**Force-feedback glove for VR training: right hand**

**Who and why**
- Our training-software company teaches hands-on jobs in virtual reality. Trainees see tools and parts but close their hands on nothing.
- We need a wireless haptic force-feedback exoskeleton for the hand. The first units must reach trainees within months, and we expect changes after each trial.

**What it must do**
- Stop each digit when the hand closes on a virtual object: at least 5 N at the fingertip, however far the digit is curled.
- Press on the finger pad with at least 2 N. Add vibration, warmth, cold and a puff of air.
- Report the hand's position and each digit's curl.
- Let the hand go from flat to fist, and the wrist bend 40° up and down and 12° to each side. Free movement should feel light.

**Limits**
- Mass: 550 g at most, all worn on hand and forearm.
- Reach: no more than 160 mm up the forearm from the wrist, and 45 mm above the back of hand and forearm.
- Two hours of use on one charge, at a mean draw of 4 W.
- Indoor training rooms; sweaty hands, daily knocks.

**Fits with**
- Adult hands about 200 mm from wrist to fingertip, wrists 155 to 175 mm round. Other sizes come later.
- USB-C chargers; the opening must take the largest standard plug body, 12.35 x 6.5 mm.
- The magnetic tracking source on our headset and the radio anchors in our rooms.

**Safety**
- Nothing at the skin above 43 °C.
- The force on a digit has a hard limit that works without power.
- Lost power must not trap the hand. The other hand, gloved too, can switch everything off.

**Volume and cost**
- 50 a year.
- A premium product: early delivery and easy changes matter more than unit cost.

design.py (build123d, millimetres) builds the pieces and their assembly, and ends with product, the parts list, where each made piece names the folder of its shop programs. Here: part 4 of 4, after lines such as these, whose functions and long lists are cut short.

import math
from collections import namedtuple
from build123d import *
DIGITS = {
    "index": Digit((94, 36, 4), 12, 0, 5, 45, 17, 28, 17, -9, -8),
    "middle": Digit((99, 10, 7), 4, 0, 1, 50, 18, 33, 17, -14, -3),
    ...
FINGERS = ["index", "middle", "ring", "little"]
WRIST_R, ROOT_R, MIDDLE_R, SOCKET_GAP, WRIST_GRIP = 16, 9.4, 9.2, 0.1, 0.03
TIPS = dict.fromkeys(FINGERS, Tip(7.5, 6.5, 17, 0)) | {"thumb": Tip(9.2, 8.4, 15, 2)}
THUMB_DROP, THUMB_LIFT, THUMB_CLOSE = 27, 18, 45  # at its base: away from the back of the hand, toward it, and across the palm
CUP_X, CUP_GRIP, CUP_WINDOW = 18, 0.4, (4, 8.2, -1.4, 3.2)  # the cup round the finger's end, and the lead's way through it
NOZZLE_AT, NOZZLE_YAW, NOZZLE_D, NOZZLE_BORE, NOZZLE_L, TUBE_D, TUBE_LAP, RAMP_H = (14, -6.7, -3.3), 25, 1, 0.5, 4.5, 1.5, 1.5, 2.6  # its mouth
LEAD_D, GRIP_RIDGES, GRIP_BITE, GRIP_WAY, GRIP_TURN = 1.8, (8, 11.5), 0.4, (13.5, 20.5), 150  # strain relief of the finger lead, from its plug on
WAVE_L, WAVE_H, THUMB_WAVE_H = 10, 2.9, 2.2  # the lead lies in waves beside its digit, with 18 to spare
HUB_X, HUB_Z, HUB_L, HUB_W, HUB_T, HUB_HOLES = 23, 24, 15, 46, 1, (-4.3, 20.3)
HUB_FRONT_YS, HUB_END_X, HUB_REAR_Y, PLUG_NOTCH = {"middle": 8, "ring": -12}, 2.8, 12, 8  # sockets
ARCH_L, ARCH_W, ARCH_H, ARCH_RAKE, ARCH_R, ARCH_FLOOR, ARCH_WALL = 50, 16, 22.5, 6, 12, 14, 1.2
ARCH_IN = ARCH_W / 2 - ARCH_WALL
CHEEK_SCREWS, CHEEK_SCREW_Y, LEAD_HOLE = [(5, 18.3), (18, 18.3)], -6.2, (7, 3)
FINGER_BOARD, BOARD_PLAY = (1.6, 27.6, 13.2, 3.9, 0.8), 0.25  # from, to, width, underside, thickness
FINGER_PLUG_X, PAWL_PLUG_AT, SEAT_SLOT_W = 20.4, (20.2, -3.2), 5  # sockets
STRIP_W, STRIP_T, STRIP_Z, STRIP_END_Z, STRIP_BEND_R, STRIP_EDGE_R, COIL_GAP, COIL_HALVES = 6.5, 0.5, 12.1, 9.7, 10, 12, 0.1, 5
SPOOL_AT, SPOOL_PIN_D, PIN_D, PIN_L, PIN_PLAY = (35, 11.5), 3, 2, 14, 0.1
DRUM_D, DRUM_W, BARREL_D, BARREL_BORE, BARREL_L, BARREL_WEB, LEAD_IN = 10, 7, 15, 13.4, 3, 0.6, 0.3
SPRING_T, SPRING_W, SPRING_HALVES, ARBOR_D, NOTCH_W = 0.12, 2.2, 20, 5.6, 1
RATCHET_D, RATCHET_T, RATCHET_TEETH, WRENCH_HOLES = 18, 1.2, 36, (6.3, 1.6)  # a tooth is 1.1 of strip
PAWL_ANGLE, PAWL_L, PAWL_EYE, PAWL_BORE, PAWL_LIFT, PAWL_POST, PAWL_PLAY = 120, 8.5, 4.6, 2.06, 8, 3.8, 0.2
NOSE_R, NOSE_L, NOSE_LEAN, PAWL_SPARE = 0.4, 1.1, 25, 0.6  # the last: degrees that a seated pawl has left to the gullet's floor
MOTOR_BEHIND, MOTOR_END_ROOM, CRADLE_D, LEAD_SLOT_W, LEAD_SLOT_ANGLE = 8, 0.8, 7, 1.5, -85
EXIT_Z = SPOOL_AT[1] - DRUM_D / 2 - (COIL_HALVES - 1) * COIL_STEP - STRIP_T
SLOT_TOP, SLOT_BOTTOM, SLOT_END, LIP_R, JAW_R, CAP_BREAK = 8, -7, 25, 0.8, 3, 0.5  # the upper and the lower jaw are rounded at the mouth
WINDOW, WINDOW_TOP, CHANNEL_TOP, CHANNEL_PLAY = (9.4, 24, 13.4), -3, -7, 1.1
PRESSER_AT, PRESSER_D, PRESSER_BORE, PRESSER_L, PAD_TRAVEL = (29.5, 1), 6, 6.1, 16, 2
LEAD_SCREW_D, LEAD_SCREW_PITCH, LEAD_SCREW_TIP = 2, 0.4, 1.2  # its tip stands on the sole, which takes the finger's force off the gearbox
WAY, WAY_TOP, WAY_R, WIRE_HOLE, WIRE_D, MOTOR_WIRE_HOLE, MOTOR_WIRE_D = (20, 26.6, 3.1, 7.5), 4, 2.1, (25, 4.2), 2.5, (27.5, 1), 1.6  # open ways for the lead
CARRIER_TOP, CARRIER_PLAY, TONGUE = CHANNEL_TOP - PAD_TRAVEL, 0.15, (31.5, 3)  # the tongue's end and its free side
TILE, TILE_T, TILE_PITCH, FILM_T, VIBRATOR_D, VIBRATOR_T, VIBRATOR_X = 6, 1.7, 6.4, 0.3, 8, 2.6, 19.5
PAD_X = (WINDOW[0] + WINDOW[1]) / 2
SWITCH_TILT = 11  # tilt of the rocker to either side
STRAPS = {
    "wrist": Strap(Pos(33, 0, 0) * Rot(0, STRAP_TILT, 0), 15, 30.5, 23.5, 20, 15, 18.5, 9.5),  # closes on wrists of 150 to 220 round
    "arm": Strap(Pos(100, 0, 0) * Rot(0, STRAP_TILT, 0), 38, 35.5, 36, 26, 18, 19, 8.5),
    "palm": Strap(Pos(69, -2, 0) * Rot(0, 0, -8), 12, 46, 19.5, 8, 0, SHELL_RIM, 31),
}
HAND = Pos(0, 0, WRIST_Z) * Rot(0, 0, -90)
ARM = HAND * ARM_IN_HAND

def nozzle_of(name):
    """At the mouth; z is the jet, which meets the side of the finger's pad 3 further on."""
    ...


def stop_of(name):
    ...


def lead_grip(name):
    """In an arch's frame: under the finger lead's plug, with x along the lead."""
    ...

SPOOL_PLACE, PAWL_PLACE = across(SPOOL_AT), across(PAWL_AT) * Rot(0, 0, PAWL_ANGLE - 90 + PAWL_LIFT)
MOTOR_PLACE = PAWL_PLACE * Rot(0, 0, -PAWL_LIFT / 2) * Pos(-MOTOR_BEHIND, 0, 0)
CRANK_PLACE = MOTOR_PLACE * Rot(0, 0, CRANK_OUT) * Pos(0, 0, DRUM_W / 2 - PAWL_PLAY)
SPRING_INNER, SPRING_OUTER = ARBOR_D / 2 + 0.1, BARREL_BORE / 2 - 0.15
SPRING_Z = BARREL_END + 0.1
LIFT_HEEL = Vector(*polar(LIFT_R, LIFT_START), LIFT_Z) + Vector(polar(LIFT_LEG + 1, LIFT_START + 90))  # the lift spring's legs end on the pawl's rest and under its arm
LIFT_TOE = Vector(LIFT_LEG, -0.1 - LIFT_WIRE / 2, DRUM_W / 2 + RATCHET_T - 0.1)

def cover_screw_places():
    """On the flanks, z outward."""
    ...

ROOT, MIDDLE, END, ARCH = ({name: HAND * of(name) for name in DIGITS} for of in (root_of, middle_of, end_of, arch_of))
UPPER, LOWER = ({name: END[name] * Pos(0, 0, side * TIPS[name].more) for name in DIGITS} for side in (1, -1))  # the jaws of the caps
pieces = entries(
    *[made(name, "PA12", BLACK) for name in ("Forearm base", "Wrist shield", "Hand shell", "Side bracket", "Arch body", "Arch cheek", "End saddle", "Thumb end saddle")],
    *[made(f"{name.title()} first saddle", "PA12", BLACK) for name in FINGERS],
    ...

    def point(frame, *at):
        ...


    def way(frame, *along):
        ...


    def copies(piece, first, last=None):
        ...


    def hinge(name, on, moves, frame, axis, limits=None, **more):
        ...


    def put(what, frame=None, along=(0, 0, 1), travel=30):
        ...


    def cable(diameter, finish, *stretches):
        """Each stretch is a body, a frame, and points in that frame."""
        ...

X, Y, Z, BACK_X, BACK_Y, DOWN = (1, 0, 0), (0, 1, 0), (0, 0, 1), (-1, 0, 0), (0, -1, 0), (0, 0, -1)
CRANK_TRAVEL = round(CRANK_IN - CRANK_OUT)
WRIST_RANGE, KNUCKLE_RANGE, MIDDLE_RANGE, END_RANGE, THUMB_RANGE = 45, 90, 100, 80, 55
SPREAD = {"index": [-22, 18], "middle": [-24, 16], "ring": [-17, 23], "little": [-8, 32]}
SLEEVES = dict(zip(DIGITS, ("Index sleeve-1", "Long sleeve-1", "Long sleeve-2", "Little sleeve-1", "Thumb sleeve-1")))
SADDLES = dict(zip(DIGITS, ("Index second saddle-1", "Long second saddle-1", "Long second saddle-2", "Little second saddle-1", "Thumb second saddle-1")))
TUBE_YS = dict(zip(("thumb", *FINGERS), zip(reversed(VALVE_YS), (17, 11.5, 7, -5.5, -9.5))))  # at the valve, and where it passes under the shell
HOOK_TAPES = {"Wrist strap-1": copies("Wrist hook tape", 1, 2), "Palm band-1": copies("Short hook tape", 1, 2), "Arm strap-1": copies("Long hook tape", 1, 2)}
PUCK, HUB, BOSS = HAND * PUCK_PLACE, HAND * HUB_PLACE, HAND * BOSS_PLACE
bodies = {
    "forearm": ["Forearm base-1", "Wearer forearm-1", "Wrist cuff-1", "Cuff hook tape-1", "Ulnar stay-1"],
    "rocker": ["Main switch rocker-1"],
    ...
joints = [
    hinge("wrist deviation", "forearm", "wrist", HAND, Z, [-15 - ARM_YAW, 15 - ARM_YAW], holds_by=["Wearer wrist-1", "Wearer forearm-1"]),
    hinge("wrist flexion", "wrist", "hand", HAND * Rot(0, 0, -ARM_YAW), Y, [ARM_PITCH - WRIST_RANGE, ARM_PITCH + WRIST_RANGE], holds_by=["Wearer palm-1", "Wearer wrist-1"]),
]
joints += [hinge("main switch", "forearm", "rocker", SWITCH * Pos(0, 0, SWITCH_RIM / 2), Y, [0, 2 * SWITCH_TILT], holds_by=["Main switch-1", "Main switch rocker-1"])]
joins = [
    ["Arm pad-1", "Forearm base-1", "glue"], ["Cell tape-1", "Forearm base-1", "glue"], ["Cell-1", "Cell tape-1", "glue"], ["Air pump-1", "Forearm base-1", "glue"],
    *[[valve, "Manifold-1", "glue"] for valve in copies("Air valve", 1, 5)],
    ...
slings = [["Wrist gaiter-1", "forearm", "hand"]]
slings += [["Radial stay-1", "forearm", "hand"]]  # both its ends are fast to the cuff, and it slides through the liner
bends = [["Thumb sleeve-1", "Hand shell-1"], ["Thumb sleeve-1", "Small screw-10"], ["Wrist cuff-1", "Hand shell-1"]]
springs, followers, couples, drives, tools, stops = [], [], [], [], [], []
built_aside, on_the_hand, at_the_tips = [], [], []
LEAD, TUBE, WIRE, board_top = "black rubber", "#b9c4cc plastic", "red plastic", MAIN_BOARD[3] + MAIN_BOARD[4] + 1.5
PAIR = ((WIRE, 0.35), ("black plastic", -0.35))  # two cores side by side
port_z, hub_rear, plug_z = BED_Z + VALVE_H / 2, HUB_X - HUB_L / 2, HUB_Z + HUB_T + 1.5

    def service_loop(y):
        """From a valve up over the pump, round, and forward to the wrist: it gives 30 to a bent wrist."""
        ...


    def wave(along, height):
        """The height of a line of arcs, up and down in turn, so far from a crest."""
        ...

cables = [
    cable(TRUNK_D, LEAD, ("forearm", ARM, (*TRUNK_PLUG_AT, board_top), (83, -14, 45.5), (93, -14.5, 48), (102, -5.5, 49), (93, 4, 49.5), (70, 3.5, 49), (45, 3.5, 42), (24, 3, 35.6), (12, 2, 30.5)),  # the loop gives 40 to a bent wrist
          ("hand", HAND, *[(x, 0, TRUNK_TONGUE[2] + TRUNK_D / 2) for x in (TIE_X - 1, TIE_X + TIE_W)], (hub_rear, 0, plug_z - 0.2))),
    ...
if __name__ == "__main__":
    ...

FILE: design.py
    for k, (name, d) in enumerate(DIGITS.items(), 1):
        title, thumb, root, middle, end, arch = name.title(), name == "thumb", ROOT[name], MIDDLE[name], END[name], ARCH[name]
        upper, lower, more = UPPER[name], LOWER[name], TIPS[name].more
        one, two = lambda piece: f"{piece}-{k}", lambda piece: copies(piece, 2 * k - 1, 2 * k)
        pawl_pin, loop_pin, nose_screw = one("Dowel pin"), f"Dowel pin-{k + 5}", f"Small screw-{k + 20}"
        ball, bone, bone2 = one("Wearer knuckle"), f"Wearer {name} first bone-1", f"Wearer {name} second bone-1"
        strip, sleeve, tiles = f"{title} strip-1", SLEEVES[name], copies("Thermal tile", 4 * k - 3, 4 * k)
        cover, thimble_copy, cap_copy, tip = ("Thumb web-1", "Thumb thimble-1", "Thumb cap-1", "Wearer thumb tip-1") if thumb else (f"{title} knuckle cover-1", *map(one, ("Thimble", "Cap", "Wearer fingertip")))
        link1, link2, link3 = (f"{name} {link} link" for link in ("first", "second", "end"))
        end_cover_copy, end_saddle_copy = ("Thumb end cover-1", "Thumb end saddle-1") if thumb else map(one, ("End cover", "End saddle"))
        first_saddle, second_saddle = f"{title} first saddle-1", SADDLES[name]

        bodies |= {
            link1: [bone, cover, *([ball] if thumb else [one("Guide"), first_saddle])],
            link2: [bone2, sleeve, second_saddle],
            link3: [cap_copy, tip, thimble_copy, end_cover_copy, end_saddle_copy, loop_pin, *map(one, ("Cap plate", "Sole", "Nose disc", "Presser motor", "Pad bush", "Vibrator", "Air nozzle")), *two("Sole screw")],
            f"{name} spool": [*map(one, ("Spool", "Tolerance ring", "Ratchet", "Encoder magnet")), *two("Spool bush")],
            f"{name} pawl": [one("Pawl")],
            f"{name} crank": [one("Pawl hub"), one("Pawl motor shaft")],
            f"{name} pad": [*map(one, ("Pad carrier", "Pad pin", "Sensor film")), *tiles],
            f"{name} lead screw": [one("Presser screw")],
        }
        bodies["hand"] += [*map(one, ("Arch body", "Arch cheek", "Arch band", "Finger board", "Pawl motor", "Return spring", "Lift spring", "Spool pin")), pawl_pin, nose_screw, *two("Cheek screw"), *two("Small screw"),
                                 strip, one("Strip stop")]

        if thumb:
            joints += [{"name": "thumb base", "type": "ball", "on": "hand", "moves": link1, "at": point(root, 0, 0, 0), "axis": way(root, *X),
                        "range": {"tilt": [-THUMB_DROP, THUMB_LIFT], "lean": [0, THUMB_CLOSE], "turn": [-30, 10]}, "holds_by": [ball, "Wearer palm-1"],
                        "after": {"thumb base.tilt": -15, "thumb base.lean": 5}}]  # wide open, it lies against its seat; it drops as it crosses the palm
        else:
            bodies[f"{name} knuckle"] = [ball]
            joints += [hinge(f"{name} spread", "hand", f"{name} knuckle", root, Z, SPREAD[name], holds_by=[ball, "Wearer palm-1"],
                             after={f"{name} knuckle": 60}),
                       hinge(f"{name} knuckle", f"{name} knuckle", link1, root, Y, [0, KNUCKLE_RANGE], holds_by=[bone, ball])]
        joints += [
            hinge("thumb knuckle" if thumb else f"{name} middle joint", link1, link2, middle, Y, [-d.bend, (THUMB_RANGE if thumb else MIDDLE_RANGE) - d.bend], holds_by=[bone2, bone]),
            hinge(f"{name} end joint", link2, link3, end, Y, [min(-d.end_bend, 0), END_RANGE - d.end_bend], holds_by=[tip, bone2]),
            hinge(f"{name} spool", "hand", f"{name} spool", arch * SPOOL_PLACE, Z, holds_by="load"),
            hinge(f"{name} pawl", "hand", f"{name} pawl", arch * PAWL_PLACE, Z, [-PAWL_LIFT - PAWL_SPARE, 0]),
            hinge(f"{name} crank", "hand", f"{name} crank", arch * CRANK_PLACE, Z, [0, CRANK_TRAVEL]),
            {"name": f"{name} pad", "type": "slide", "on": link3, "moves": f"{name} pad", "at": point(lower, PAD_X, 0, CARRIER_TOP), "axis": way(end, *Z), "range": [0, PAD_TRAVEL]},
            hinge(f"{name} lead screw", link3, f"{name} lead screw", lower * Pos(*PRESSER_AT, CHANNEL_TOP), DOWN),
        ]
        followers += [{"joint": f"{name} pawl", "between": [one("Pawl"), one("Pawl hub")], "pushed": True}]
        couples += [{"follows": f"{name} lead screw", "drive": f"{name} pad", "ratio": 360 / LEAD_SCREW_PITCH, "between": [one("Presser screw"), one("Pad carrier")]}]
        stops += [{"joint": f"{name} pad", "at": 0, "between": [one("Pad carrier"), one("Sole")]}, {"joint": f"{name} pad", "at": PAD_TRAVEL, "between": [one("Pad carrier"), cap_copy]},
                  {"joint": f"{name} pawl", "at": 0, "between": [one("Pawl"), one("Arch body")]}]
        drives += [{"joint": f"{name} crank", "by": [one("Pawl motor"), one("Pawl motor shaft")], "rated": 0.00005, "peak": 0.00012, "speed": 3000},
                   {"joint": f"{name} pad", "by": [one("Presser motor"), one("Presser screw")], "rated": 3.2, "peak": 11, "speed": 8}]  # 2.5 N at the pad, set before the strip comes taut; the screw locks itself, and holds what the finger adds
        tools += [{"on": cap_copy, "at": point(lower, PAD_X, 0, SLOT_BOTTOM), "payload_kg": 0}]
        springs += [{"copy": one("Return spring"), "from": ["hand", point(arch * SPOOL_PLACE, SPRING_INNER - 0.6, -0.15, SPRING_Z + SPRING_W / 2)],
                     "to": [f"{name} spool", point(arch * SPOOL_PLACE, BARREL_BORE / 2 + 0.5, 0.15, SPRING_Z + SPRING_W / 2)]},
                    {"copy": one("Lift spring"), "from": ["hand", point(arch * PAWL_PLACE, *LIFT_HEEL)], "to": [f"{name} pawl", point(arch * PAWL_PLACE, *LIFT_TOE)]}]
        slings += [[cover, "hand", link2 if thumb else link1], [sleeve, link1, link2], [end_cover_copy, link2, link3]]
        slings += [[strip, "hand", link3]]
        bends += [[strip, other] for other in (sleeve, end_cover_copy, second_saddle, end_saddle_copy, *([] if thumb else [one("Guide"), cover, first_saddle]))]
        joins += [
            [one("Spool pin"), one("Arch body"), "glue"], [pawl_pin, one("Arch body"), "glue"], [one("Pawl motor"), one("Arch body"), "glue"],
            *[[copy, one("Ratchet"), "press"] for copy in two("Spool bush")], [one("Encoder magnet"), one("Spool"), "glue"],
            *[[one("Tolerance ring"), one(piece), "press"] for piece in ("Spool", "Ratchet")],  # the magnet turns with the spool, so a slip loses no count
            [one("Pawl hub"), one("Pawl motor shaft"), "glue"], [one("Strip stop"), strip, "glue"],
            [loop_pin, cap_copy, "glue"],  # a weak retaining compound: it is pushed out to change the strip
            [one("Pad pin"), one("Pad carrier"), "press"], [one("Pad bush"), cap_copy, "press"],
            *[[one(piece), cap_copy, "glue"] for piece in ("Nose disc", "Presser motor", "Vibrator")],
            [one("Cap plate"), cap_copy, "glue"],  # double-sided tape, which peels off to reach the strip's loop
            *[[copy, other, "glue"] for copy in tiles for other in (one("Pad carrier"), one("Sensor film"))],
            [thimble_copy, cap_copy, "glue"], [end_saddle_copy, cap_copy, "glue"], [one("Air nozzle"), thimble_copy, "glue"],
            [sleeve, cover, "sew"], [end_cover_copy, sleeve, "sew"],
            [cover, "Hand shell-1", "glue"], [second_saddle, sleeve, "glue"], [end_cover_copy, end_saddle_copy, "glue"],  # hot-melt film, which a warm iron lifts; a saddle is bonded over 7 only, so the knit stretches beside it
            *([] if thumb else [[one("Guide"), cover, "glue"], [first_saddle, cover, "glue"]]),
        ]

        built_aside += [
            {"group": f"{name} spool", "steps": [
                put(one("Spool")), *[put(what, arch, BACK_Y, 12) for what in (one("Tolerance ring"), one("Ratchet"), *two("Spool bush"))], put(one("Encoder magnet"), arch, Y, 10),
                put(one("Return spring"), arch, Y, 6)]},  # pushed from its keeper ring into the barrel; its inner hook drops into the arbor's slot at the first turn
            {"group": f"{name} crank", "steps": [put([one("Pawl motor"), one("Pawl motor shaft")]), put(one("Pawl hub"), arch, BACK_Y, 6)]},
            {"group": f"{name} arch", "steps": [
                put(one("Arch body")), *[put(what, arch, BACK_Y, 20) for what in ([one("Spool pin"), pawl_pin], one("Finger board"), f"@{name} crank", f"@{name} spool")],
                {"put": [strip], "in_place": "wound"}, put(one("Strip stop"), HAND * stop_of(name), Z, 6), *[put(what, arch, BACK_Y, 20) for what in map(one, ("Lift spring", "Pawl", "Arch band"))],
                put(one("Arch cheek"), arch, BACK_Y, 10), put([*two("Cheek screw"), nose_screw], arch, BACK_Y, 12)]},
            {"group": f"{name} pad", "steps": [put(one("Pad carrier")), put(one("Pad pin"), end, Z, 6), put(tiles, end, Z, 5), put(one("Sensor film"), end, Z, 5)]},
            {"group": f"{name} thimble", "steps": [put(thimble_copy), put(one("Air nozzle"), end, BACK_X, 12)]},
            {"group": f"{name} cap", "steps": [
                put(cap_copy), put(one("Pad bush"), end, DOWN, 26), put([one("Presser motor"), one("Presser screw")], end, DOWN, 26),
                put(f"@{name} pad", end, DOWN, 24),  # the running presser draws it in over its thread
                put(one("Sole"), end, DOWN, 8), put(two("Sole screw"), end, DOWN, 8),  # the presser's glue sets with its screw standing on the sole
                put(one("Vibrator"), end, Z, 6), put(one("Nose disc"), end, X, 4), put(f"@{name} thimble", end, BACK_X, 25), put(end_saddle_copy, end, BACK_X, 12)]},
        ]
        on_the_hand += [*([] if thumb else [put(first_saddle, root, Z, 12)]), put(second_saddle, middle, Z, 12), put(cover, root, Z, 25), put(sleeve, middle, Z, 25), put(end_cover_copy, middle, Z, 25)]
        at_the_tips += [*([] if thumb else [put(one("Guide"), root, Z, 12)]), put(f"@{name} cap", end, X, 36), put(loop_pin, end, BACK_Y if name == "little" else Y, 17), put(one("Cap plate"), end, Z, 6)]

        def flank(side, alongs, height=0):
            """Under the covers and through the joints' axes, so far along the digit; the lead lies in waves, with a crest at the guide."""
            tip_size, stretches = TIPS[name], []
            bones = [(link1, root, d.first, ROOT_R, MIDDLE_R), (link2, middle, d.second, MIDDLE_R, tip_size.joint_r), (link3, end, tip_size.length, tip_size.joint_r, tip_size.end_r)]
            for along in alongs:
                x, z = along, 0.6 + 2.6 * thumb + (height and wave(along - d.first + 12, height))
                body, frame, length, near, far = next(bone for n, bone in enumerate(bones) if n == 2 or along < sum(b[2] for b in bones[:n + 1]))
                x -= {link1: 0, link2: d.first, link3: d.first + d.second}[body]
                stretches += [(body, frame, (x, side * math.sqrt((near + (far - near) * x / length + LEAD_D / 2 + 0.1) ** 2 - z ** 2), z))]
            return stretches

        def steps(start, stop, step):
            return [start + n * step for n in range(int((stop - start) / step) + 1)]

        split_at, (valve_y, tube_y), digit_l = (22, 6.2, 1), TUBE_YS[name], d.first + d.second
        rear_hole, fork = ("hand", arch, (-2, 0, LEAD_HOLE[0]), (3, 0, LEAD_HOLE[0] - 0.5)), (link3, end, (split_at[0] + more / 2, split_at[1] + more / 4, split_at[2]))
        rising = (link3, end, (24.3, 4.9, 2.7), (*WIRE_HOLE, 6))
        if thumb:
            from_hub = [("hand", HAND, (hub_rear, HUB_REAR_Y, plug_z), (9, 13, 27), (5, 17.5, 26), (3.5, 24, 21.5), (2.5, 30, 14.5), (0, 33, 7)), ("hand", arch, (-5.5, -3.5, LEAD_HOLE[0]), (-4.2, -0.9, LEAD_HOLE[0]))]
        elif name in HUB_FRONT_YS:
            from_hub = [("hand", HUB, (HUB_L / 2 - 0.5, HUB_FRONT_YS[name], HUB_T + 1.5))]
        else:
            side = math.copysign(1, d.root[1])
            from_hub = [("hand", HUB, (HUB_END_X, side * (HUB_W / 2 - 0.5), HUB_T + 1.5), (HUB_END_X + 0.3, side * (HUB_W / 2 + 3), HUB_T + 1)), ("hand", arch, (-7.5, -side * 2, LEAD_HOLE[0] + 0.5))]
        gripped = ("hand", arch * lead_grip(name), (0, 0, 1.5), (3, 0, -0.6), *[(x, 0, -LEAD_D / 2) for x in (6, GRIP_WAY[0])])
        if thumb:  # the lead turns round the thumb's base, so that its length stays
            lead_way = [gripped, ("hand", arch * lead_grip(name), (19, 0, -LEAD_D / 2)), ("hand", root, (-4.5, 12.5, 10.5), (-4.5, 13, 5.5), (-0.5, 11.8, 3))]
            tube_way = [("hand", HAND, (17, 27.6, 9.8)), ("hand", root, (3, -13, 8), (12, -9.5, 6.3))]
        else:
            lead_way = [gripped, ("hand", arch, (37, 0.2, -2.2), (41, 1, -4.6), (46.5, 5, -6.5)), ("hand", root, (-1, 10.3, 2.5))]
            tube_way = [("hand", HAND, (17, tube_y * 1.2, 17.3 - tube_y ** 2 / 100)), ("hand", arch, (-5, -d.root[1] / 11, -5.4), (4, -d.root[1] / 50, -4.8), (20, -1.8, -4.6), (40, -1.8, -5), (46.5, -5, -6.5)), ("hand", root, (-1, -10.3, 2.5))]
        cables += [
            cable(1.2, LEAD, *from_hub, rear_hole),
            cable(LEAD_D, LEAD, *lead_way, *flank(1, steps(4 + (d.first - 16) % 2.5, digit_l + 14, 2.5), THUMB_WAVE_H if thumb else WAVE_H), (link3, end, (CUP_X + 0.5, 7.3 + more * 0.8, 1)), fork),
            cable(TUBE_D, TUBE, ("forearm", ARM, *service_loop(-valve_y)), ("hand", HAND, (4.5, tube_y, 23.5 - tube_y ** 2 / 150), (10, tube_y * 1.1, 18.5 - tube_y ** 2 / 130)), *tube_way,
                  *flank(-1, (20, d.first - 4, d.first + 4, digit_l - 6)), (link3, end, (1, -8.4 - more, 2 * thumb - 1.2), (6.5, -8.4 - more, -3)), (link3, end * nozzle_of(name), (0, 0, -NOZZLE_L), (0, 0, TUBE_LAP - NOZZLE_L))),
            *[cable(0.6, colour, ("hand", arch * MOTOR_PLACE * Rot(0, 0, LEAD_SLOT_ANGLE), (1, y, MOTOR_END_ROOM / 2 - ARCH_IN), (2.4, y, 0.5 - ARCH_IN), (3.7, y, 2.3 - ARCH_IN), (4, y, -1)),
                    ("hand", arch, (PAWL_PLUG_AT[0] + y, PAWL_PLUG_AT[1] + 2, 8.4), (PAWL_PLUG_AT[0] + y, PAWL_PLUG_AT[1], FINGER_BOARD[3] + FINGER_BOARD[4] + 2)))
              for colour, y in PAIR],
            cable(0.6, WIRE, fork, rising, (link3, upper, (*WIRE_HOLE, 10), (24.6, 3.1, 12.1), (VIBRATOR_X + VIBRATOR_D / 2, 1, 12.4))),
            cable(0.6, WIRE, fork, rising, (link3, upper, (*WIRE_HOLE, 10.4), (26.2, 2.6, 12.4), (*MOTOR_WIRE_HOLE, 10.4)), (link3, lower, (*MOTOR_WIRE_HOLE, CHANNEL_TOP + PRESSER_L))),
            cable(1, WIRE, fork, (link3, end, (24.7, 5.5, -0.8)), (link3, lower, (25.9, 5.4, -4.5)), (f"{name} pad", lower, (25.2, 5.2, CARRIER_TOP + 1.9), (PAD_X + TILE + 0.3, 5, CARRIER_TOP + 0.8))),  # it bows in the open way as the pad rises
        ]

    order = [
        put([copy for piece in pieces if piece.startswith("Wearer") for copy in copies(piece, 1, {"Wearer knuckle": 5, "Wearer fingertip": 4}.get(piece, 1))]),
        *built_aside,
        {"group": "puck", "steps": [put("Side bracket-1"), put("Hand tracker-1", PUCK, Z, 6), put("Puck-1", PUCK, Z, 12), put(copies("Small screw", 13, 14), PUCK, DOWN, 12)]},
        {"group": "hand unit", "steps": [
            put("Hand shell-1"), {"put": ["Stay liner-1"], "in_place": "threaded"},
            *[step for k, name in enumerate(DIGITS, 1) for step in (put(f"@{name} arch", ARCH[name], Z, 30), put(copies("Small screw", 2 * k - 1, 2 * k), ARCH[name], DOWN, 8))],  # with its finger lead plugged in
            *[put(copies("Seat pad", 2 * k - 1, 2 * k), ARCH[name], DOWN, 4) for k, name in enumerate(FINGERS, 1)],
            put("Hub board-1", HAND, Z, 12), put(copies("Small screw", 11, 12), HAND, Z, 12), put("@puck", BOSS, Z, 20), put(copies("Housing screw", 7, 8), BOSS, Z, 24)]},
        {"group": "valves", "steps": [put("Manifold-1"), put(copies("Air valve", 1, 5), ARM, X, 6)]},
        {"group": "forearm unit", "steps": [
            put("Forearm base-1"), put("Arm pad-1", ARM, DOWN, 30), put("@valves", ARM, Z, 30), put(copies("Small screw", 15, 16), ARM, Z, 30), put("Air pump-1", ARM, Z, 30), put("Cell tape-1", ARM, Z, 35),
            put(["Cell-1", "Cell guard-1"], ARM, Z, 35), {"put": ["Main board-1"], "path": [way(ARM, -3, 0, 0), way(ARM, 0, 0, 25)]}, put(copies("Housing screw", 1, 4), ARM, Z, 25),
            put(["Main switch-1", "Main switch rocker-1"], ARM, X, 20), put("Wrist shield-1", ARM, BACK_X, 12), put(copies("Housing screw", 5, 6), ARM, BACK_X, 12), put("Forearm cover-1", ARM, Z, 50),
            *[put(copy, ARM * at, Z, 8) for copy, at in zip(copies("Small screw", 17, 20), cover_screw_places())]]},
        *on_the_hand, put("@hand unit", HAND, Z, 70), {"put": ["Palm band-1"], "in_place": "threaded"}, put(HOOK_TAPES["Palm band-1"], HAND * STRAPS["palm"].place, X, 12),
        *at_the_tips,
        {"put": ["Wrist cuff-1"], "in_place": "wound"}, {"put": ["Cuff hook tape-1"], "in_place": "wound"}, {"put": ["Ulnar stay-1"], "in_place": "tied"}, {"put": ["Radial stay-1"], "in_place": "threaded"},
        put("@forearm unit", ARM, Z, 50), {"put": ["Wrist strap-1", "Arm strap-1"], "in_place": "threaded"},
        put(HOOK_TAPES["Wrist strap-1"] + HOOK_TAPES["Arm strap-1"], ARM * STRAPS["arm"].place, X, 38),  # hook tapes are sewn on before their straps are threaded
        {"put": ["Cable tie-1"], "in_place": "tied"}, put("Wrist gaiter-1", HAND, Z, 40),
    ]

    def grasp(share):
        """The digits curled by this share of a grasp, which brings them in line with their arches; each spool pays out what its strip needs."""
        pose = {"little spread": 18 * share, "index spread": -4 * share, "thumb base.tilt": 3 * share, "thumb base.lean": 4 * share, "thumb base.turn": 0, "thumb knuckle": 8 * share, "thumb end joint": 32 * share}
        for name in FINGERS:
            pose |= {f"{name} knuckle": 46 * share, f"{name} middle joint": 34 * share, f"{name} end joint": 22 * share}
        drawn = {name: 46 * (ARCH_FLOOR + EXIT_Z) + 34 * STRIP_Z + 22 * STRIP_END_Z for name in FINGERS} | {"thumb": (4 + 8) * (ARCH_FLOOR + EXIT_Z) + 32 * (STRIP_END_Z + TIPS["thumb"].more)}
        tooth = 360 / RATCHET_TEETH
        return pose | {f"{name} spool": tooth * round(share * drawn[name] / (SPOOL_AT[1] - EXIT_Z) / tooth) for name in DIGITS}

    def touch(on):
        return {f"{name} {axis}": value * on for name in DIGITS for axis, value in (("crank", CRANK_TRAVEL), ("pad", PAD_TRAVEL))}

    def wrist(flexion, deviation):
        return {"wrist flexion": flexion, "wrist deviation": deviation}

    def fan(share):
        return {f"{name} spread": angle * share for name, angle in zip(FINGERS, (9, 3, -4, -7))}

    product = {
        "name": "MetaVu XR Glove, wireless force-feedback hand exoskeleton",
        "yearly": 50,
        "pieces": pieces, "bodies": bodies, "joins": joins, "joints": joints, "stops": stops, "followers": followers, "couples": couples, "drives": drives, "tools": tools,
        "slings": slings, "bends": bends, "springs": springs, "cables": cables, "order": order,
        "show": [
            {"move": {"main switch": 2 * SWITCH_TILT}, "seconds": 0.3},
            {"move": grasp(1), "seconds": 1.5},
            {"move": grasp(1) | touch(1) | wrist(0, 0), "seconds": 0.4},
            {"move": grasp(1) | wrist(-18, 0), "seconds": 0.8},
            {"move": grasp(1) | wrist(14, -12), "seconds": 1},
            {"move": grasp(1) | touch(0) | wrist(14, -12), "seconds": 0.3},
            {"move": grasp(0) | fan(1) | wrist(0, 0), "seconds": 1.4},
            {"move": fan(0), "seconds": 0.6},
        ],
        "stands": False, "mounted": ["Forearm base-1"],  # it is worn: the straps hold it on the arm
        "spec": {
            "grams": 447 + 28,
            "volts": 3.7, "watts": 4, "run_hours": 2,
            "loads": [  # a held strip pulls with 60 N and slips by 76; the cap's tilt then presses its pad with up to 50 N
                *[{"on": f"Spool-{k}", "newtons": 76, "way": way(ARCH[name], *X), "at": point(ARCH[name], SPOOL_AT[0], 0, SPOOL_AT[1] - DRUM_D / 2)} for k, name in ((2, "middle"), (5, "thumb"))],
                {"on": "Pad carrier-2", "newtons": 50, "way": way(END["middle"], *DOWN), "at": point(LOWER["middle"], PAD_X, 0, CARRIER_TOP)}]},
    }
